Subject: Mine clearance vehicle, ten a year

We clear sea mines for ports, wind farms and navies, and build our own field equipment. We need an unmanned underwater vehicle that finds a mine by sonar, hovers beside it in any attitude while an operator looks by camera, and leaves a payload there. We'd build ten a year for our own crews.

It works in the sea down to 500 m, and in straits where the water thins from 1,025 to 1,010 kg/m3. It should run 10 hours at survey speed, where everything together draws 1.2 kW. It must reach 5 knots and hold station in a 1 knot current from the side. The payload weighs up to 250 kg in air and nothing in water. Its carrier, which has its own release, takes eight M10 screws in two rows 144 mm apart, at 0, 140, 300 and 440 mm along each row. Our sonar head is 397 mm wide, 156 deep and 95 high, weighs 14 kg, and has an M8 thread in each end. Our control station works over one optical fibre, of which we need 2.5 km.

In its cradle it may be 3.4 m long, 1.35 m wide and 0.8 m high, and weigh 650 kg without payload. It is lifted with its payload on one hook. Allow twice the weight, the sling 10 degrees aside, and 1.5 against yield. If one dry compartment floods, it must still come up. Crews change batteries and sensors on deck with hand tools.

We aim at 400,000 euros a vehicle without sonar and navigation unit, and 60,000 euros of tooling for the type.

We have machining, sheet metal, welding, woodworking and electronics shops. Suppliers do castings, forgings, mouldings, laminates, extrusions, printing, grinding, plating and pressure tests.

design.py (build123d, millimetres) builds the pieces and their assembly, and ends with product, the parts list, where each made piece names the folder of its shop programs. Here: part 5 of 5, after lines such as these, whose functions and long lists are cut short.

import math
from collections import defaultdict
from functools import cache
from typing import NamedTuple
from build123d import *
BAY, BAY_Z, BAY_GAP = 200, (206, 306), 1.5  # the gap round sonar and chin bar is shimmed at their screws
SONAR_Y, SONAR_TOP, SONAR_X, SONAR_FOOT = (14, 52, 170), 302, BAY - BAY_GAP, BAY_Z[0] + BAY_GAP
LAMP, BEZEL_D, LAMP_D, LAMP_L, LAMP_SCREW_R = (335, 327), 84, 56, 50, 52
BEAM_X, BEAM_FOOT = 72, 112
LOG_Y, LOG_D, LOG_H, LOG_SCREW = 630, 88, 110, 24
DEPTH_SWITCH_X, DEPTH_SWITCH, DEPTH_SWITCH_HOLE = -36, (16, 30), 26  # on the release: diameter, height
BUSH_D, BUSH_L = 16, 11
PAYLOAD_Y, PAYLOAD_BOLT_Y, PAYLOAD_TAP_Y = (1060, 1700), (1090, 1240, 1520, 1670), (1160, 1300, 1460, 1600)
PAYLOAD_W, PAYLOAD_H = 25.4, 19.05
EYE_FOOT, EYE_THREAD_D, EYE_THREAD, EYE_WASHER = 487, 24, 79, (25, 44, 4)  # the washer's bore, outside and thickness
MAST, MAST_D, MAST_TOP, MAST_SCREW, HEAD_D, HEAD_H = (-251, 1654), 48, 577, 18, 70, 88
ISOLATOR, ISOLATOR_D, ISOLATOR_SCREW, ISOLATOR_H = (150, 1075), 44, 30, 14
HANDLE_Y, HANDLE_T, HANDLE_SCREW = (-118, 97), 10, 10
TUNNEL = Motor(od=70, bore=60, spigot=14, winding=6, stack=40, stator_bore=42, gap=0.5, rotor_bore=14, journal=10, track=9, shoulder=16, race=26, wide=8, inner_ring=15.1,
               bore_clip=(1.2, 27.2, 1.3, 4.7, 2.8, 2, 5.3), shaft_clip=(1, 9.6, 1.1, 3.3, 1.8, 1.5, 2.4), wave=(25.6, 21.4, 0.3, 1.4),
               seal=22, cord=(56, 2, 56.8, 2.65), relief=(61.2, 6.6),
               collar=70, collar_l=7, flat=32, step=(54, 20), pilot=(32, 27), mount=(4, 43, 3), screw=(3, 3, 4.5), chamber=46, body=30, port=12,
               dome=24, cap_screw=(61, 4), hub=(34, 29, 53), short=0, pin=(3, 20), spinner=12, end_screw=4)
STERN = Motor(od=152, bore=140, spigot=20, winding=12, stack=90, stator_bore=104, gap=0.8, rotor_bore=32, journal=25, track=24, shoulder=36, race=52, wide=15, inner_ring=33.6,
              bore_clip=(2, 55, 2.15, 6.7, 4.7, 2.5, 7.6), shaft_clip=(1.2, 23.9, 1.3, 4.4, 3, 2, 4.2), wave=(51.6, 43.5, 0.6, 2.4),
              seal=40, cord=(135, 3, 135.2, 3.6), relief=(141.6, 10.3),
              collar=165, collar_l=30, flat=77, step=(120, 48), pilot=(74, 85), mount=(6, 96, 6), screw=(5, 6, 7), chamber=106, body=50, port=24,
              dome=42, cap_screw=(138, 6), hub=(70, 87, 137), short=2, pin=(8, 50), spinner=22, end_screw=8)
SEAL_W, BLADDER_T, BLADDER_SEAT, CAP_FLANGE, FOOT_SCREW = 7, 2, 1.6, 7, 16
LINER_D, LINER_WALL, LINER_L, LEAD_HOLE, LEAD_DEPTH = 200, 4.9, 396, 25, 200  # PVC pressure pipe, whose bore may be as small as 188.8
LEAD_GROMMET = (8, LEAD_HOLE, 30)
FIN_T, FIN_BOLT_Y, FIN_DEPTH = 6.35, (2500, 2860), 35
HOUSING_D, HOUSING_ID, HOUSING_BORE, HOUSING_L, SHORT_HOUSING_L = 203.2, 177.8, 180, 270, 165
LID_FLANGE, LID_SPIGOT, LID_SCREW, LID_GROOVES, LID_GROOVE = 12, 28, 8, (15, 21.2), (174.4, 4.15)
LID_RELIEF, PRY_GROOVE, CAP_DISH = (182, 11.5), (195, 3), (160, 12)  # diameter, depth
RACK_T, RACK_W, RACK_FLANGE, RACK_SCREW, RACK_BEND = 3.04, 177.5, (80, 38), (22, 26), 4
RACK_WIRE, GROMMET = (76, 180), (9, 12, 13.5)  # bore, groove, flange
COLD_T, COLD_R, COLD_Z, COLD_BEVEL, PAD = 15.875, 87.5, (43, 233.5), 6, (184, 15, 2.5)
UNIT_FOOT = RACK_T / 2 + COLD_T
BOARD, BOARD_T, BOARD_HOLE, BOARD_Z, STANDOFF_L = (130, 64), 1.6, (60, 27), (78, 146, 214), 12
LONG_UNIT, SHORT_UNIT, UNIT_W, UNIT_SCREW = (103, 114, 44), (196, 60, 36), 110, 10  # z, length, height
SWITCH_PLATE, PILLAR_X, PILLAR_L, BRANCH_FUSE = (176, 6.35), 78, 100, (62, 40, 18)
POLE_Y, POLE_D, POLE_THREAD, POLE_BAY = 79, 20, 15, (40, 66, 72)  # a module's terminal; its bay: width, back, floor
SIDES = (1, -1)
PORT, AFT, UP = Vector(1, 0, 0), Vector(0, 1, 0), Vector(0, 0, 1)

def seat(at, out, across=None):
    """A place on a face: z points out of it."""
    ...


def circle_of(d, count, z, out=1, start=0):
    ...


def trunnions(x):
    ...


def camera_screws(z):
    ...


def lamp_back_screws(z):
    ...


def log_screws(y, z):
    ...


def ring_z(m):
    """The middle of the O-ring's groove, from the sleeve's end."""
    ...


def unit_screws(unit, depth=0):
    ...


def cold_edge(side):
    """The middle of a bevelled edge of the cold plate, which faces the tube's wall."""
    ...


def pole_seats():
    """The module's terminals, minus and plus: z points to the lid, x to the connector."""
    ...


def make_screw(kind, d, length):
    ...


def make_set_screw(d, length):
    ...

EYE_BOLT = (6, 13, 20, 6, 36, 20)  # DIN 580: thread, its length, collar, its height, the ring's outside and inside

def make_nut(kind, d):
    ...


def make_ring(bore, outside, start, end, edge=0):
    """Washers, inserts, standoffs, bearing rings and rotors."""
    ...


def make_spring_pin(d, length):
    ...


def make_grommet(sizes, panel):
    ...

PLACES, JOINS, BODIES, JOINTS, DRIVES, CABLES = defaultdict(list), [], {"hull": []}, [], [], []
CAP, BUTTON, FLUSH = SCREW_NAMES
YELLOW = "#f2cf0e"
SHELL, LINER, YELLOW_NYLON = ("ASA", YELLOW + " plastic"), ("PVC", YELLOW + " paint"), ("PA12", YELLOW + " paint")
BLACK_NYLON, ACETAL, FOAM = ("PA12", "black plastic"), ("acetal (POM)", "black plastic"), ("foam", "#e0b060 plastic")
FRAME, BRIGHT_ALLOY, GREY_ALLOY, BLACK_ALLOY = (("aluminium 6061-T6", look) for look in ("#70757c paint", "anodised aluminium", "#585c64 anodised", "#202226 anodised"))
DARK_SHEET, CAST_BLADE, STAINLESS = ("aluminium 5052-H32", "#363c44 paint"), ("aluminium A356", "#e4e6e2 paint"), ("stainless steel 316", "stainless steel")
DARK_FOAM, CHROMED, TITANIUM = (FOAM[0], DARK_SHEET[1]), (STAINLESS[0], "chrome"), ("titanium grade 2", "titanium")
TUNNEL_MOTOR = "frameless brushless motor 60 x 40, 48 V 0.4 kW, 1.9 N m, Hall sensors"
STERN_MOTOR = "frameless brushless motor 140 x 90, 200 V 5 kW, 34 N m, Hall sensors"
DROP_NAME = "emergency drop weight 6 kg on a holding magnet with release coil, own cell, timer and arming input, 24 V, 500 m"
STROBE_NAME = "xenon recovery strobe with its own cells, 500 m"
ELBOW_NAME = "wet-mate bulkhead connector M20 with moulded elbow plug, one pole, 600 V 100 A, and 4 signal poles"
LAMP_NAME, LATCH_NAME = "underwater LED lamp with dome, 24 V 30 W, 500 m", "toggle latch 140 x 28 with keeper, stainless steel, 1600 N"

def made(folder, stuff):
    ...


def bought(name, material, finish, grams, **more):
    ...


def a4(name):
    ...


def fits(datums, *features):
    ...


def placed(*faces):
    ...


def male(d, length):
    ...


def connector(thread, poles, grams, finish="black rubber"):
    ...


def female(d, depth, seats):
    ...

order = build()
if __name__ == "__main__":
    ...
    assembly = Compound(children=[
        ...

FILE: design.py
        *[at * make_grommet(LEAD_GROMMET, LINER_WALL + 1) for at in PLACES["Lead grommet"]],  # Lead grommet
        *[at * make_grommet(GROMMET, RACK_T + COLD_T) for at in PLACES["Grommet"]],  # Grommet
        *[at * make_ring(4, 5, -6, 0) for at in PLACES["Insert M4"]],  # Insert M4
        *[at * make_ring(3, 4.2, 0, STANDOFF_L) for at in PLACES["Standoff M3"]],  # Standoff M3
        *[at * make_spring_pin(10, 24) for at in PLACES["Spring pin 10x24"]],  # Spring pin 10x24
        *[at * make_ring(10.5, 20, 0, 2) for at in PLACES["Washer M10"]],  # Washer M10
        *[at * make_ring(8.4, 16, 0, 1.6) for at in PLACES["Washer M8"]],  # Washer M8
        *[at * make_ring(8.4, 24, 0, 2) for at in PLACES["Large washer M8"]],  # Large washer M8
        *[at * make_ring(6.4, 18, 0, 1.6) for at in PLACES["Large washer M6"]],  # Large washer M6
        *[at * make_ring(8.4, 24, 0, BAY_GAP) for at in PLACES["Shim M8"]],  # Shim M8
        *[at * make_ring(5.3, 9, 0, BAY_GAP) for at in PLACES["Shim M5"]],  # Shim M5
        *[at * make_nut("ISO10511", 6) for at in PLACES["Lock nut M6"]],  # Lock nut M6
        *[at * make_nut("ISO10511", 10) for at in PLACES["Lock nut M10"]],  # Lock nut M10
        *[at * make_nut("ISO4035", EYE_THREAD_D) for at in PLACES["Thin nut M24"]],  # Thin nut M24
        *[at * make_nut("ISO10511", EYE_THREAD_D) for at in PLACES["Lock nut M24"]],  # Lock nut M24
        *[at * make_ring(*EYE_WASHER[:2], 0, EYE_WASHER[2]) for at in PLACES["Washer M24"]],  # Washer M24
        *[at * make_set_screw(6, 10) for at in PLACES["Set screw M6x10, thread lock"]],  # Set screw M6x10, thread lock
        *[at * make_screw(BUTTON, 4, 8) for at in PLACES["Button screw M4x8"]],  # Button screw M4x8
        *[at * make_screw(BUTTON, 4, 10) for at in PLACES["Button screw M4x10, thread lock"]],  # Button screw M4x10, thread lock
        *[at * make_screw(BUTTON, 4, 16) for at in PLACES["Button screw M4x16"]],  # Button screw M4x16
        *[at * make_screw(BUTTON, 4, 25) for at in PLACES["Button screw M4x25, thread lock"]],  # Button screw M4x25, thread lock
        *[at * make_screw(BUTTON, 5, 20) for at in PLACES["Button screw M5x20"]],  # Button screw M5x20
        *[at * make_screw(BUTTON, 6, 16) for at in PLACES["Button screw M6x16, thread lock"]],  # Button screw M6x16, thread lock
        *[at * make_screw(BUTTON, 6, 20) for at in PLACES["Button screw M6x20"]],  # Button screw M6x20
        *[at * make_screw(BUTTON, 6, 30) for at in PLACES["Button screw M6x30, thread lock"]],  # Button screw M6x30, thread lock
        *[at * make_screw(BUTTON, 6, 35) for at in PLACES["Button screw M6x35"]],  # Button screw M6x35
        *[at * make_screw(BUTTON, 6, 60) for at in PLACES["Button screw M6x60, thread lock"]],  # Button screw M6x60, thread lock
        *[at * make_screw(BUTTON, 8, 40) for at in PLACES["Button screw M8x40, thread lock"]],  # Button screw M8x40, thread lock
        *[at * make_screw(CAP, 3, 8) for at in PLACES["Cap screw M3x8"]],  # Cap screw M3x8
        *[at * make_screw(CAP, 3, 12) for at in PLACES["Cap screw M3x12, thread lock"]],  # Cap screw M3x12, thread lock
        *[at * make_screw(CAP, 4, 16) for at in PLACES["Cap screw M4x16, thread lock"]],  # Cap screw M4x16, thread lock
        *[at * make_screw(CAP, 4, 60) for at in PLACES["Cap screw M4x60"]],  # Cap screw M4x60
        *[at * make_screw(CAP, 5, 12) for at in PLACES["Cap screw M5x12, thread lock"]],  # Cap screw M5x12, thread lock
        *[at * make_screw(CAP, 5, 16) for at in PLACES["Cap screw M5x16, thread lock"]],  # Cap screw M5x16, thread lock
        *[at * make_screw(CAP, 5, 25) for at in PLACES["Cap screw M5x25, thread lock"]],  # Cap screw M5x25, thread lock
        *[at * make_screw(CAP, 6, 16) for at in PLACES["Cap screw M6x16, thread lock"]],  # Cap screw M6x16, thread lock
        *[at * make_screw(CAP, 6, 20) for at in PLACES["Cap screw M6x20, thread lock"]],  # Cap screw M6x20, thread lock
        *[at * make_screw(CAP, 6, 25) for at in PLACES["Cap screw M6x25"]],  # Cap screw M6x25
        *[at * make_screw(CAP, 6, 25) for at in PLACES["Cap screw M6x25, thread lock"]],  # Cap screw M6x25, thread lock
        *[at * make_screw(CAP, 8, 16) for at in PLACES["Cap screw M8x16"]],  # Cap screw M8x16
        *[at * make_screw(CAP, 8, 20) for at in PLACES["Cap screw M8x20"]],  # Cap screw M8x20
        *[at * make_screw(CAP, 8, 25) for at in PLACES["Cap screw M8x25"]],  # Cap screw M8x25
        *[at * make_screw(CAP, 8, 30) for at in PLACES["Cap screw M8x30, thread lock"]],  # Cap screw M8x30, thread lock
        *[at * make_screw(CAP, 8, 35) for at in PLACES["Cap screw M8x35"]],  # Cap screw M8x35
        *[at * make_screw(CAP, 8, 45) for at in PLACES["Cap screw M8x45, thread lock"]],  # Cap screw M8x45, thread lock
        *[at * make_screw(CAP, 8, 55) for at in PLACES["Cap screw M8x55, thread lock"]],  # Cap screw M8x55, thread lock
        *[at * make_screw(CAP, 8, 65) for at in PLACES["Cap screw M8x65, thread lock"]],  # Cap screw M8x65, thread lock
        *[at * make_screw(CAP, 8, 110) for at in PLACES["Cap screw M8x110, thread lock"]],  # Cap screw M8x110, thread lock
        *[at * make_screw(CAP, 10, 35) for at in PLACES["Cap screw M10x35, thread lock"]],  # Cap screw M10x35, thread lock
        *[at * make_screw(CAP, 10, 40) for at in PLACES["Cap screw M10x40"]],  # Cap screw M10x40
        *[at * make_screw(FLUSH, 3, 10) for at in PLACES["Countersunk screw M3x10, thread lock"]],  # Countersunk screw M3x10, thread lock
        *[at * make_screw(FLUSH, 4, 12) for at in PLACES["Countersunk screw M4x12"]],  # Countersunk screw M4x12
        *[at * make_screw(FLUSH, 4, 16) for at in PLACES["Countersunk screw M4x16, thread lock"]],  # Countersunk screw M4x16, thread lock
        *[at * make_screw(FLUSH, 4, 20) for at in PLACES["Countersunk screw M4x20, thread lock"]],  # Countersunk screw M4x20, thread lock
        *[at * make_screw(FLUSH, 5, 16) for at in PLACES["Countersunk screw M5x16, thread lock"]],  # Countersunk screw M5x16, thread lock
        *[at * make_screw(FLUSH, 5, 20) for at in PLACES["Countersunk screw M5x20"]],  # Countersunk screw M5x20
        *[at * make_screw(FLUSH, 5, 25) for at in PLACES["Countersunk screw M5x25, thread lock"]],  # Countersunk screw M5x25, thread lock
        *[at * make_screw(FLUSH, 6, 20) for at in PLACES["Countersunk screw M6x20"]],  # Countersunk screw M6x20
        *[at * make_screw(FLUSH, 8, 25) for at in PLACES["Countersunk screw M8x25, thread lock"]],  # Countersunk screw M8x25, thread lock
        *[at * make_screw(FLUSH, 8, 40) for at in PLACES["Countersunk screw M8x40, thread lock"]],  # Countersunk screw M8x40, thread lock
        *[at * make_screw(FLUSH, 8, 45) for at in PLACES["Countersunk screw M8x45, thread lock"]],  # Countersunk screw M8x45, thread lock
    ])
    pieces = {
        "Nose fairing": made("nose_fairing", SHELL),
        "Port deck": made("port_deck", SHELL),
        "Starboard deck": made("starboard_deck", SHELL),
        "Port pan": made("port_pan", SHELL),
        "Starboard pan": made("starboard_pan", SHELL),
        "Cover": made("cover", SHELL),
        "Aft pan": made("aft_pan", SHELL),
        "Bow throat": made("bow_throat", LINER),
        "Side throat": made("side_throat", LINER),
        "Port aft throat": made("port_aft_throat", LINER),
        "Starboard aft throat": made("starboard_aft_throat", LINER),
        "Bow mouth": made("bow_mouth", LINER),
        "Side mouth": made("side_mouth", LINER),
        "Aft mouth": made("aft_mouth", LINER),
        "Tunnel ledge": made("tunnel_ledge", LINER),
        "Bow chock": made("bow_chock", ("ABS", "grey plastic")),
        "Side chock": made("side_chock", ("ABS", "grey plastic")),
        "Aft chock": made("aft_chock", ("ABS", "grey plastic")),
        "Slot liner": made("slot_liner", BLACK_NYLON),
        "Deck strip": made("deck_strip", ("PETG", "#4a4a52 plastic")),
        "Port cheek": made("port_cheek", YELLOW_NYLON),
        "Starboard cheek": made("starboard_cheek", YELLOW_NYLON),
        "Tether horn": made("tether_horn", (STAINLESS[0], "polished stainless steel")),
        "Chin bar": made("chin_bar", GREY_ALLOY),
        "Trunnion cap": made("trunnion_cap", STAINLESS),
        "Port lamp bezel": made("port_lamp_bezel", BLACK_NYLON),
        "Starboard lamp bezel": made("starboard_lamp_bezel", BLACK_NYLON),
        "Latch pad": made("latch_pad", BRIGHT_ALLOY),
        "Guide pin": made("guide_pin", STAINLESS),
        "Guide socket": made("guide_socket", BLACK_NYLON),
        "Deck rail": made("deck_rail", BRIGHT_ALLOY),
        "Lifting hoop": made("lifting_hoop", TITANIUM),
        "Lifting bar": made("lifting_bar", BRIGHT_ALLOY),
        "Beacon strap": made("beacon_strap", ACETAL),
        "Tether cleat": made("tether_cleat", DARK_SHEET),
        "Mast backing": made("mast_backing", BLACK_NYLON),
        "Mast foot": made("mast_foot", YELLOW_NYLON),
        "Isolation plug handle": made("isolation_plug_handle", ACETAL),
        "Bow frame": made("bow_frame", FRAME),
        "Joint frame": made("joint_frame", FRAME),
        "Extension frame": made("extension_frame", FRAME),
        "Shell lug": made("shell_lug", FRAME),
        "Port fore beam": made("port_fore_beam", FRAME),
        "Starboard fore beam": made("starboard_fore_beam", FRAME),
        "Aft beam": made("aft_beam", FRAME),
        "Deck knee": made("deck_knee", FRAME),
        "Mid rib": made("mid_rib", FRAME),
        "Battery rib": made("battery_rib", FRAME),
        "Stern rib": made("stern_rib", FRAME),
        "Motor arm": made("motor_arm", FRAME),
        "Arm web": made("arm_web", FRAME),
        "Tail boom": made("tail_boom", FRAME),
        "Fibre hanger": made("fibre_hanger", FRAME),
        "Tail pylon": made("tail_pylon", (FRAME[0], DARK_SHEET[1])),
        "Fibre tube": made("fibre_tube", BLACK_ALLOY),
        "Battery tray": made("battery_tray", FRAME),
        "Log bracket": made("log_bracket", FRAME),
        "Log plate": made("log_plate", BRIGHT_ALLOY),
        "Trim bracket": made("trim_bracket", FRAME),
        "Float bar": made("float_bar", FRAME),
        "Well floor": made("well_floor", FRAME),
        "Transom": made("transom", (FRAME[0], YELLOW + " paint")),
        "Cable comb": made("cable_comb", ("rubber CR", "black rubber")),
        "Payload rail": made("payload_rail", BLACK_ALLOY),
        "Spacer bush": made("spacer_bush", STAINLESS),
        "Deck float": made("deck_float", FOAM),
        "Aft deck float": made("aft_deck_float", FOAM),
        "Arm float": made("arm_float", FOAM),
        "Nose float": made("nose_float", FOAM),
        "Bow float": made("bow_float", FOAM),
        "Side float": made("side_float", FOAM),
        "Waist float": made("waist_float", FOAM),
        "Flank float": made("flank_float", FOAM),
        "Quarter float": made("quarter_float", FOAM),
        "Transom float": made("transom_float", FOAM),
        "Counter float": made("counter_float", FOAM),
        "Spine float": made("spine_float", FOAM),
        "Brow float": made("brow_float", FOAM),
        "Temple float": made("temple_float", FOAM),
        "Belly float": made("belly_float", FOAM),
        "Stern float": made("stern_float", FOAM),
        "Bilge float": made("bilge_float", FOAM),
        "Starboard float": made("starboard_float", FOAM),
        "Shelf float": made("shelf_float", FOAM),
        "Boom float": made("boom_float", FOAM),
        "Keel float": made("keel_float", FOAM),
        "Rail float": made("rail_float", FOAM),
        "Ramp float": made("ramp_float", FOAM),
        "Saddle float": made("saddle_float", FOAM),
        "Bay float": made("bay_float", FOAM),
        "Chine float": made("chine_float", FOAM),
        "Crown float": made("crown_float", FOAM),
        "Fore keel float": made("fore_keel_float", FOAM),
        "Sump float": made("sump_float", FOAM),
        "Wedge float": made("wedge_float", FOAM),
        "Web float": made("web_float", FOAM),
        "Aft web float": made("aft_web_float", FOAM),
        "Tail float": made("tail_float", DARK_FOAM),
        "Skeg float": made("skeg_float", DARK_FOAM),
        "Joint float": made("joint_float", FOAM),
        "Chin float": made("chin_float", FOAM),
        "Log float": made("log_float", FOAM),
        "Rib float": made("rib_float", FOAM),
        "Forehead float": made("forehead_float", FOAM),
        "Tunnel motor sleeve": made("tunnel_motor_sleeve", BLACK_ALLOY),
        "Tunnel motor cone": made("tunnel_motor_cone", BLACK_ALLOY),
        "Tunnel motor support": made("tunnel_motor_support", BLACK_ALLOY),
        "Tunnel motor cap": made("tunnel_motor_cap", ACETAL),
        "Tunnel motor bladder": made("tunnel_motor_bladder", ("rubber NBR", "black rubber")),
        "Tunnel motor shaft": made("tunnel_motor_shaft", CHROMED),
        "Tunnel spinner": made("tunnel_spinner", BRIGHT_ALLOY),
        "Stern motor sleeve": made("stern_motor_sleeve", BLACK_ALLOY),
        "Stern motor cone": made("stern_motor_cone", BLACK_ALLOY),
        "Stern motor support": made("stern_motor_support", BLACK_ALLOY),
        "Stern motor cap": made("stern_motor_cap", ACETAL),
        "Stern motor bladder": made("stern_motor_bladder", ("rubber NBR", "black rubber")),
        "Stern motor shaft": made("stern_motor_shaft", CHROMED),
        "Stern spinner": made("stern_spinner", BRIGHT_ALLOY),
        "Shroud": made("shroud", GREY_ALLOY),
        "Tunnel propeller": made("tunnel_propeller", ("PA12", "#3c4046 plastic")),
        "Port propeller": made("port_propeller", CAST_BLADE),
        "Starboard propeller": made("starboard_propeller", CAST_BLADE),
        "Duct": made("duct", ("PVC", "#24272b plastic")),
        "Duct hub": made("duct_hub", FRAME),
        "Duct strut": made("duct_strut", FRAME),
        "Vane": made("vane", ("aluminium 5052-H32", "anodised aluminium")),
        "Guard hoop": made("guard_hoop", STAINLESS),
        "Guard rail": made("guard_rail", STAINLESS),
        "Port fore stay": made("port_fore_stay", STAINLESS),
        "Starboard fore stay": made("starboard_fore_stay", STAINLESS),
        "Port fin stay": made("port_fin_stay", STAINLESS),
        "Starboard fin stay": made("starboard_fin_stay", STAINLESS),
        "Guard post": made("guard_post", STAINLESS),
        "Guard foot": made("guard_foot", STAINLESS),
        "Fin": made("fin", DARK_SHEET),
        "Tail plane skin": made("tail_plane_skin", DARK_SHEET),
        "Tail plane rib": made("tail_plane_rib", DARK_SHEET),
        "Tail plane middle rib": made("tail_plane_middle_rib", DARK_SHEET),
        "Tail plane core": made("tail_plane_core", FOAM),
        "Housing tube": made("housing_tube", BLACK_ALLOY),
        "Fuse housing tube": made("fuse_housing_tube", BLACK_ALLOY),
        "Housing port cap": made("housing_port_cap", BLACK_ALLOY),
        "Housing blind cap": made("housing_blind_cap", BLACK_ALLOY),
        "Switch plate": made("switch_plate", (FRAME[0], "aluminium")),
        "Cold plate": made("cold_plate", (FRAME[0], "aluminium")),
        "Rack": made("rack", ("aluminium 5052-H32", "aluminium")),
        "Tunnel drive board": made("tunnel_drive_board", ("FR4", "green")),
        "Supervisor board": made("supervisor_board", ("FR4", "green")),
        "Battery case": made("battery_case", ACETAL),
        "Battery lid": made("battery_lid", ("rubber NBR", "black rubber")),
        "Lid clamp": made("lid_clamp", TITANIUM),
        "Tunnel motor stator": bought(TUNNEL_MOTOR, "laminated silicon steel, copper", "copper", 490),
        "Tunnel motor rotor": bought(TUNNEL_MOTOR, "steel ring with neodymium magnets", "nickel", 350),
        "Bearing 6000 outer ring": {"bought": "BEARING 6000"},
        "Bearing 6000 inner ring": {"bought": "BEARING 6000"},
        "Tunnel bore circlip": bought("bore circlip DIN 472 26 x 1.2, groove 27.2 x 1.3", "spring steel", "blackened spring steel", 1.6, flexible=True),
        "Tunnel shaft circlip": bought("shaft circlip DIN 471 10 x 1, groove 9.6 x 1.1", "spring steel", "blackened spring steel", 0.4, flexible=True),
        "Tunnel wave washer": bought("wave spring washer for bearing 6000, 25.6 x 21.4 x 0.3, 40 N", "spring steel", "bright steel", 0.365, flexible=True),
        "Tunnel shaft seal": bought("rotary shaft seal 9 x 22 x 7, type AS with dirt lip, nbr", "rubber NBR", "black rubber", 4.6),
        "Tunnel motor O-ring": {"bought": "ORING 56x2"},
        "Hub O-ring": {"bought": "ORING 20x3"},
        "Tunnel drive pin": a4("ISO2338 3x20"),
        "Stern motor stator": bought(STERN_MOTOR, "laminated silicon steel, copper", "copper", 5600),
        "Stern motor rotor": bought(STERN_MOTOR, "steel ring with neodymium magnets", "nickel", 5000),
        "Bearing 6205 outer ring": {"bought": "BEARING 6205"},
        "Bearing 6205 inner ring": {"bought": "BEARING 6205"},
        "Stern bore circlip": bought("bore circlip DIN 472 52 x 2, groove 55 x 2.15", "spring steel", "blackened spring steel", 8.8, flexible=True),
        "Stern shaft circlip": bought("shaft circlip DIN 471 25 x 1.2, groove 23.9 x 1.3", "spring steel", "blackened spring steel", 1.9, flexible=True),
        "Stern wave washer": bought("wave spring washer for bearing 6205, 51.6 x 43.5 x 0.6, 100 N", "spring steel", "bright steel", 2.85, flexible=True),
        "Stern shaft seal": bought("rotary shaft seal 24 x 40 x 7, type AS with dirt lip, nbr", "rubber NBR", "black rubber", 12),
        "Stern motor O-ring": {"bought": "ORING 135x3"},
        "Stern drive pin": a4("ISO2338 8x50"),
        "Housing O-ring": {"bought": "ORING 174x3.5"},
        "Connector M20": connector(20, "12 signal poles, 60 V 5 A, key A", 150),
        "Lamp connector M20": connector(20, "12 signal poles, 60 V 5 A, key J", 150),
        "Link connector M20": connector(20, "12 signal poles, 60 V 5 A, key K", 150),
        "Release connector M20": connector(20, "12 signal poles, 60 V 5 A, key L", 150),
        "Thruster connector M20": connector(20, "8 poles, 300 V 15 A, key B", 150),
        "Supply connector M20": connector(20, "10 poles, 600 V 10 A, key C", 150),
        "Deck connector M20": connector(20, "10 poles, 600 V 10 A, key H", 150),
        "Supply connector M24": connector(24, "10 poles, 600 V 10 A, key C", 220),
        "Feed connector M24": connector(24, "2 poles, 600 V 80 A, key D", 220),
        "Motor connector M24": connector(24, "3 poles, 600 V 80 A, and 5 signal poles, key E", 220),
        "Fibre connector M24": bought("optical bulkhead connector M24 with moulded plug, one single-mode fibre, 500 m", STAINLESS[0], "black rubber", 220, threads=male(24, 15)),
        "Battery connector M20": connector(20, "one pole, 600 V 100 A, and 4 signal poles, key F", 160, "orange rubber"),
        "Minus battery connector M20": connector(20, "one pole, 600 V 100 A, and 4 signal poles, key G", 160),
        "Elbow connector M20": bought(f"{ELBOW_NAME}, key F", STAINLESS[0], "orange rubber", 160, threads=male(20, 15)),
        "Minus elbow connector M20": bought(f"{ELBOW_NAME}, key G", STAINLESS[0], "black rubber", 160, threads=male(20, 15)),
        "Elbow connector M12": bought("wet-mate bulkhead connector M12 with moulded elbow plug, 8 poles, 300 V 15 A", STAINLESS[0], "black rubber", 35, threads=male(12, 8)),
        "Plug M20": bought("screw plug DIN908 M20x1.5 with captive seal", *STAINLESS, 45, threads=male(20, 14)),
        "Plug M24": bought("screw plug DIN908 M24x1.5 with captive seal", *STAINLESS, 65, threads=male(24, 14)),
        "Relief valve M12": bought("pressure relief valve M12x1.5 with captive seal, opens outward at 0.3 bar, 500 m", *STAINLESS, 25, threads=male(12, 12)),
        "Anode plug M12": bought("zinc anode 16 x 18 on a screw plug M12x1.5 with captive seal", "zinc, stainless steel 316", "zinc", 45, threads=male(12, 12)),
        "Depth sensor": bought("pressure sensor 60 bar, 24 V, M20", *STAINLESS, 120, threads=male(20, 15)),
        "Depth switch": bought("submersible pressure switch M12x1.5, normally open, closes at 0.5 bar, 30 V 2 A, 500 m", *STAINLESS, 45, threads=male(12, 12)),
        "Sonar head": bought("multibeam forward sonar head, 24 V 60 W, 500 m", "polyurethane, titanium", "black plastic", 14000,
                             threads=female(8, 20, trunnions(SONAR_X)) + female(6, 14, camera_screws(SONAR_FOOT))),
        "Camera": bought("underwater colour camera, 24 V 6 W, 500 m", "anodised aluminium", "black plastic", 800),
        "Lamp": bought(LAMP_NAME, "anodised aluminium", "black plastic", 260, threads=female(4, 12, lamp_back_screws(-LAMP_L))),
        "Lamp dome": bought(LAMP_NAME, "glass", "#8c9498 plastic", 25),
        "Satellite antenna": bought("pressure-proof antenna head with its satellite receiver, satellite modem and radio, 24 V 8 W, 500 m", "polyurethane", "black plastic", 750,
                                    threads=female(4, 11, [seat((0, side * MAST_SCREW, 0), -UP) for side in SIDES])),
        "Strobe beacon": bought(STROBE_NAME, "anodised aluminium", "#d9b91c paint", 390),
        "Strobe switch cap": bought(STROBE_NAME, "acetal", "black plastic", 40),
        "Strobe lens": bought(STROBE_NAME, "glass", "clear", 50),
        "Radio beacon": bought("radio recovery beacon with its own cells, 500 m", "anodised aluminium", "#d8dce4 paint", 480),
        "Transponder": bought("acoustic transponder and modem, 24 V 10 W, 500 m", "polyurethane", "black plastic", 330),
        "Doppler log": bought("Doppler velocity log 1 MHz, 24 V 4 W, 500 m", "acetal, titanium", "black plastic", 1500,
                              threads=female(6, 12, log_screws(0, LOG_H))),
        "Drop weight release": bought(DROP_NAME, "neodymium magnet and coil, potted", "black plastic", 480,
                                      threads=female(6, 12, log_screws(0, LOG_H)) + female(12, 14, [Pos(DEPTH_SWITCH_X, 0, LOG_H)])),
        "Drop weight": bought(DROP_NAME, "lead, with a steel keeper", "dark grey paint", 6200),
        "Fibre spool": bought("optical fibre payout spool, 3 km", "acetal, fibre", "grey plastic", 2400),
        "Fibre eye": bought("flanged ceramic guide eyelet 5 x 9.4 x 10", "alumina ceramic", "white plastic", 3),
        "Trim weight": bought("coated lead trim weight 120 x 80 x 24", "lead", "dark grey paint", 2550),
        "Trim plate": bought("coated lead trim weight 120 x 80 x 6", "lead", "dark grey paint", 640),
        "Tube plug": bought("ribbed end plug with drain hole, for tube dia. 19 x 1-2", "rubber EPDM", "black rubber", 3),
        "Anode": bought("disc anode 60 x 20", "zinc", "zinc", 320),
        "Isolation plug": bought("coded interlock plug in its deck socket, with two charging poles 300 V 16 A and 4 signal poles", *STAINLESS, 520,
                                 threads=female(6, 12, circle_of(2 * HANDLE_SCREW, 2, ISOLATOR_H, start=90))),
        "Latch base": bought(LATCH_NAME, *STAINLESS, 50),
        "Latch lever": bought(LATCH_NAME, STAINLESS[0], "#3a3630 paint", 45),
        "Latch keeper": bought(LATCH_NAME, *STAINLESS, 7),
        "Stern drive": bought("brushless servo drive, 240 V 40 A, 80 A peak, with safe torque off", "aluminium", "aluminium", 900, threads=female(4, 8, unit_screws(LONG_UNIT))),
        "Converter 48 V": bought("isolated DC-DC converter 160-240 V to 48 V 1500 W", "aluminium", "aluminium", 600, threads=female(4, 8, unit_screws(SHORT_UNIT))),
        "Inertial navigation unit": bought("fibre-gyro inertial navigation unit, 24 V 12 W", "aluminium", "aluminium", 1100, threads=female(4, 8, unit_screws(LONG_UNIT))),
        "Control computer": bought("fanless control computer, 24 V 15 W", "aluminium", "aluminium", 400, threads=female(4, 8, unit_screws(SHORT_UNIT))),
        "Converter 24 V": bought("isolated DC-DC converter 160-240 V to 24 V 300 W, cooled by its base, with eight fused outputs", "FR4, aluminium", "black plastic", 260),
        "Fibre switch": bought("Ethernet switch with fibre converter, 24 V 5 W", "FR4", "green", 120),
        "Gap pad": bought("soft thermal gap pad 184 x 15 x 2.5, 6 W/mK, with a sliding skin", "silicone", "grey rubber", 22),
        "Converter pad": bought("soft thermal gap pad 76 x 52 x 10, 6 W/mK", "silicone", "grey rubber", 120),
        "Leak probe": bought("self-adhesive sponge leak probe, two poles", "FR4, cellulose", "#3a6ea8 plastic", 1),
        "Contactor": bought("sealed DC contactor 450 V 100 A, coil 24 V 2 W", "PA6-GF30, copper", "black plastic", 380),
        "Control fuse": bought("DC fuse 6.3 x 32, 400 V 10 A, in its holder", "ceramic, copper", "white plastic", 25),
        "Precharger": bought("precharge controller with insulation monitor, 300 V, supply 24 V", "PA6-GF30, copper", "black plastic", 70),
        "Control relay": bought("two-pole DC disconnect relay 400 V 16 A, self-supplied, with polarity check, coded isolated 12 V interlock loop and 24 V hold input",
                                "PA6-GF30, copper", "black plastic", 110),
        "Main fuse": bought("DC fuse 300 V 100 A in its holder", "ceramic, copper", "white plastic", 140),
        "Branch fuse": bought("two DC fuses 14 x 51, 300 V 50 A, in their holder", "ceramic, copper", "white plastic", 80),
        "Pillar M5": bought("hexagon spacer M5 x 100, male and female", *STAINLESS, 44, threads=male(5, 8) + female(5, 13, [Pos(0, 0, PILLAR_L)])),
        "Battery module": bought("lithium-ion battery module 51.8 V 84 Ah, pressure tolerant, with M8 terminals, 125 A fuse, protection board, thermistors and CAN", "pouch cells", "#2a5caa plastic", 23000,
                                 threads=female(8, POLE_THREAD, pole_seats())),
        "Ring terminal M8": bought("bare ring terminal 25 mm2, M8", "copper, tinned", "tin", 6.6),
        "Eye bolt M6": bought("lifting eye bolt DIN 580 M6, 75 kg", *STAINLESS, 45, threads=male(6, EYE_BOLT[1])),
        "Split grommet": bought("split rubber grommet 14 x 30 x 12.7", "rubber EPDM", "black rubber", 12),
        "Lead grommet": bought("split rubber grommet 8 x 25 x 6", "rubber EPDM", "black rubber", 6),
        "Grommet": bought("rubber grommet 9 x 12 x 19", "rubber EPDM", "black rubber", 2),
        "Insert M4": {"bought": "INSERT M4x6"},
        "Standoff M3": {"bought": "STANDOFF M3x12"},
        "Spring pin 10x24": bought("slotted spring pin ISO 8752 10 x 24, heavy duty", "stainless spring steel 301", "stainless steel", 9),
        "Washer M10": a4("ISO7089 M10"),
        "Washer M8": a4("ISO7089 M8"),
        "Large washer M8": bought("large washer ISO7093 M8, 24 x 2", *STAINLESS, 6),
        "Large washer M6": bought("large washer ISO7093 M6, 18 x 1.6", *STAINLESS, 3),
        "Shim M8": bought("laminated shim washer 8.4 x 24 x 2, peeled to fit", *STAINLESS, 4.7),
        "Shim M5": bought("laminated shim washer 5.3 x 9 x 2, peeled to fit", *STAINLESS, 0.5),
        "Lock nut M6": a4("ISO10511 M6"),
        "Lock nut M10": a4("ISO10511 M10"),
        "Thin nut M24": a4("ISO4035 M24x1.5"),
        "Lock nut M24": a4("ISO10511 M24x1.5"),
        "Washer M24": a4("ISO7089 M24"),
        "Set screw M6x10, thread lock": a4("ISO4026 M6x10"),
        "Button screw M4x8": a4("ISO7380 M4x8"),
        "Button screw M4x10, thread lock": a4("ISO7380 M4x10"),
        "Button screw M4x16": a4("ISO7380 M4x16"),
        "Button screw M4x25, thread lock": a4("ISO7380 M4x25"),
        "Button screw M5x20": a4("ISO7380 M5x20"),
        "Button screw M6x16, thread lock": a4("ISO7380 M6x16"),
        "Button screw M6x20": a4("ISO7380 M6x20"),
        "Button screw M6x30, thread lock": a4("ISO7380 M6x30"),
        "Button screw M6x35": a4("ISO7380 M6x35"),
        "Button screw M6x60, thread lock": a4("ISO7380 M6x60"),
        "Button screw M8x40, thread lock": a4("ISO7380 M8x40"),
        "Cap screw M3x8": a4("ISO4762 M3x8"),
        "Cap screw M3x12, thread lock": a4("ISO4762 M3x12"),
        "Cap screw M4x16, thread lock": a4("ISO4762 M4x16"),
        "Cap screw M4x60": a4("ISO4762 M4x60"),
        "Cap screw M5x12, thread lock": a4("ISO4762 M5x12"),
        "Cap screw M5x16, thread lock": a4("ISO4762 M5x16"),
        "Cap screw M5x25, thread lock": a4("ISO4762 M5x25"),
        "Cap screw M6x16, thread lock": a4("ISO4762 M6x16"),
        "Cap screw M6x20, thread lock": a4("ISO4762 M6x20"),
        "Cap screw M6x25": a4("ISO4762 M6x25"),
        "Cap screw M6x25, thread lock": a4("ISO4762 M6x25"),
        "Cap screw M8x16": a4("ISO4762 M8x16"),
        "Cap screw M8x20": a4("ISO4762 M8x20"),
        "Cap screw M8x25": a4("ISO4762 M8x25"),
        "Cap screw M8x30, thread lock": a4("ISO4762 M8x30"),
        "Cap screw M8x35": a4("ISO4762 M8x35"),
        "Cap screw M8x45, thread lock": a4("ISO4762 M8x45"),
        "Cap screw M8x55, thread lock": a4("ISO4762 M8x55"),
        "Cap screw M8x65, thread lock": a4("ISO4762 M8x65"),
        "Cap screw M8x110, thread lock": a4("ISO4762 M8x110"),
        "Cap screw M10x35, thread lock": a4("ISO4762 M10x35"),
        "Cap screw M10x40": a4("ISO4762 M10x40"),
        "Countersunk screw M3x10, thread lock": a4("ISO10642 M3x10"),
        "Countersunk screw M4x12": a4("ISO10642 M4x12"),
        "Countersunk screw M4x16, thread lock": a4("ISO10642 M4x16"),
        "Countersunk screw M4x20, thread lock": a4("ISO10642 M4x20"),
        "Countersunk screw M5x16, thread lock": a4("ISO10642 M5x16"),
        "Countersunk screw M5x20": a4("ISO10642 M5x20"),
        "Countersunk screw M5x25, thread lock": a4("ISO10642 M5x25"),
        "Countersunk screw M6x20": {**a4("ISO10642 M6x20"), "finish": YELLOW + " paint"},
        "Countersunk screw M8x25, thread lock": a4("ISO10642 M8x25"),
        "Countersunk screw M8x40, thread lock": a4("ISO10642 M8x40"),
        "Countersunk screw M8x45, thread lock": a4("ISO10642 M8x45"),
    }
    # Bearing seats, seal bores and tracks, the spigots that centre the bearings, and the O-rings' bores and grooves
    tolerances = {name: fits(((HOUSING_D / 2 - 4, 0, 0), (0, 0, 20)), *[((0, 0, z), band) for end, way in ((0, 1), (length, -1)) for z, band in ((end + 20 * way, "H8"), (end + 3 * way, "H9"))])
                  for name, length in (("Housing tube", HOUSING_L), ("Fuse housing tube", SHORT_HOUSING_L))}
    spigot = ((HOUSING_BORE - 0.06) / 2, 0, LID_FLANGE + LID_GROOVES[0] - 1.5)
    for name in ("Housing port cap", "Housing blind cap"):
        tolerances[name] = fits(((HOUSING_D / 2 - 8, 0, LID_FLANGE), spigot), (spigot, "h8"), (((LID_RELIEF[0] - 0.2) / 2, 0, LID_FLANGE + 3), "h9"),
                                *[((LID_GROOVE[0] / 2, 0, LID_FLANGE + z + LID_GROOVE[1] / 2), "h9") for z in LID_GROOVES])
    # The journals are k5; their bands are stated from the nominal size up
    for size, m, over, carried in (("Tunnel", TUNNEL, 0.007, "Shroud"), ("Stern", STERN, 0.011, "Duct hub")):
        pair, tail, r, pilot = m.bearing_z + m.wide, m.tail_bearing_z + m.wide / 2, m.journal / 2, m.step[1] + 3
        plug = lambda end, way: [(((m.bore - 0.04) / 2, 0, end + way * (m.spigot - 1.75)), "h8"), ((m.cord[2] / 2, 0, end + way * ring_z(m)), "h9"),
                                 (((m.relief[0] - 0.2) / 2, 0, end + way), "h9")]
        mouths = [((0, 0, end + way * z), band) for end, way in ((0, -1), (-m.length, 1)) for z, band in ((ring_z(m), "H8"), (1.5, "H9"))]
        tolerances[f"{size} motor sleeve"] = fits(((0, m.od / 2 - 2, 0), mouths[0][0]), *mouths)
        tolerances[f"{size} motor cone"] = fits(((0, m.od / 2 - 2, 0), (0, 0, pair)), ((0, 0, pair), "JS7"), ((0, 0, m.pilot[1] - SEAL_W / 2), "H8"),
                                                (((m.pilot[0] - 0.04) / 2, 0, pilot), "h8"), *plug(0, -1))
        tolerances[f"{size} motor support"] = fits(((0, m.od / 2 - 2, -m.length), (0, 0, tail)), ((0, 0, tail), "H7"), *plug(-m.length, 1))
        tolerances[f"{size} motor shaft"] = fits(((r, 0, pair), (r, 0, tail)), *[((r, 0, z), [0, over]) for z in (pair, tail)],
                                                 (((m.rotor_bore - 0.04) / 2, 0, m.stack_z + m.stack / 2), "h8"), ((m.track / 2, 0, m.pilot[1] - SEAL_W / 2), "h8"))
        tolerances[carried] = fits(((m.pilot[0] / 2 + 3, 0, m.step[1]), (0, 0, pilot)), ((0, 0, pilot), "H8"))
        # The lengths that set the wave washer's height and the pair's end play
        sunk_in, shoulder = (m.race / 2 - 1, m.journal / 2 + 1)
        for name, faces in (("sleeve", [(0, m.od / 2 - 2, -m.length)]), ("cone", [(sunk_in, 0, pair + m.wide), (m.race / 2 + 0.3, 0, m.clip_z)]),
                            ("support", [(sunk_in, 0, m.spring_z)]), ("shaft", [(shoulder, 0, m.bearing_z), (shoulder, 0, m.tail_bearing_z + m.wide)])):
            tolerances[f"{size} motor {name}"]["features"] += placed(*faces)
    # The gap pads' squeeze
    tolerances["Housing tube"]["features"] += fits((), ((0, 0, HOUSING_L / 2), "H9"))["features"]
    tolerances["Cold plate"] = fits(((0, RACK_T / 2, COLD_Z[0] + 5), (0, UNIT_FOOT - 5, COLD_Z[0])))
    tolerances["Cold plate"]["features"] += placed(*[cold_edge(side).position for side in SIDES])
    product = {
        "name": "Double Eagle SAROV mine countermeasure underwater vehicle",
        "yearly": 10,
        "pieces": pieces,
        "bodies": BODIES,
        "joins": JOINS,
        "joints": JOINTS,
        "drives": DRIVES,
        "balances": True,
        "tools": [{"on": "Payload rail-1", "at": [BEAM_X, sum(PAYLOAD_Y) / 2, FIN_DEPTH + BEAM_FOOT - BUSH_L - PAYLOAD_H], "payload_kg": 250}],
        # Rails: the four battery modules in series, each with a 125 A fuse, give 207 V, 84 Ah, 70 A at full power. The positive lead passes the 100 A fuse, and a contactor opens each pole.
        # 207 V, 34 A a side, through a 50 A fuse and a 14 mm lead to each drive housing. There a stern drive feeds its 5 kW motor through a 14 mm lead; it takes 30 A at most,
        # and gives its 80 A peak at low speed only. 48 V, 30 A a side, from the converter: three tunnel drive boards (10 A each, 12 A to a motor at most),
        # with an 8 mm lead to each motor for phases and Hall sensors.
        # 207 V, 2 A, taken ahead of the contactors through the 10 A fuse and both poles of the control relay: the 24 V converter in the control housing, and the deck socket's charging poles.
        # The relay closes only at the right polarity, and on the coded 12 V loop of the deck plug or the charger's plug. Sea water doesn't close that loop: an open socket is dead.
        # 24 V, 12 A, each output fused: computer, navigation unit, switch and supervisor; sonar, camera, log and antenna head on leads of their own, with Ethernet;
        # lamps, transponder, depth sensor and leak probes through the link leads to the drive housings, which also carry CAN and the drives' enable line.
        # The fibre enters by the optical connector. The modules' CAN runs beside their power leads, to the computer and to the deck socket.
        # Start: the deck plug closes the relay, which wakes the computer; the supervisor's output closes the minus contactor and feeds the precharger, which closes the plus one.
        # After the first minute, that contactor's coil line must hold the relay, unless the charger is in.
        # Stop: a pulled plug, a leak in any of the four housings, a hot module or a silent computer drops both coils and the relay: no housing is fed, and the vehicle floats up.
        # The drop weight goes when the coils' 24 V has failed for a minute, but only below 5 m: the depth switch lies in series with its release coil. It and the two beacons have their own cells.
        # The bus floats against the frame, and the precharger opens on an insulation fault. The charger (8 A) plugs into the deck socket, has its own insulation monitor, and obeys the modules' CAN.
        "cables": CABLES,
        "tolerances": tolerances,
        "order": order,
        "show": [
            {"move": {"port stern": -1080, "starboard stern": 1080}, "seconds": 2, "steady": True},
            {"move": {"port stern": -1440, "starboard stern": 720, "port side": 1080, "starboard side": -1080}, "seconds": 2, "steady": True},
            {"light": True, "move": {"port bow": 1080, "starboard bow": 1080, "port aft": -1080, "starboard aft": -1080}, "seconds": 2, "steady": True},
        ],
        "spec": {"grams": 540000, "size": [3000, 1300, None], "depth_m": 500, "volts": 207, "watts": 1200, "run_hours": 10, "ip": 68, "use": "outdoor, wet, sea water",
                 "loads": [{"on": "Lifting hoop-1", "newtons": 16400, "way": [0, 0, 1]}, {"on": "Port propeller-1", "newtons": 1200, "way": [0, -1, 0]}]},
    }
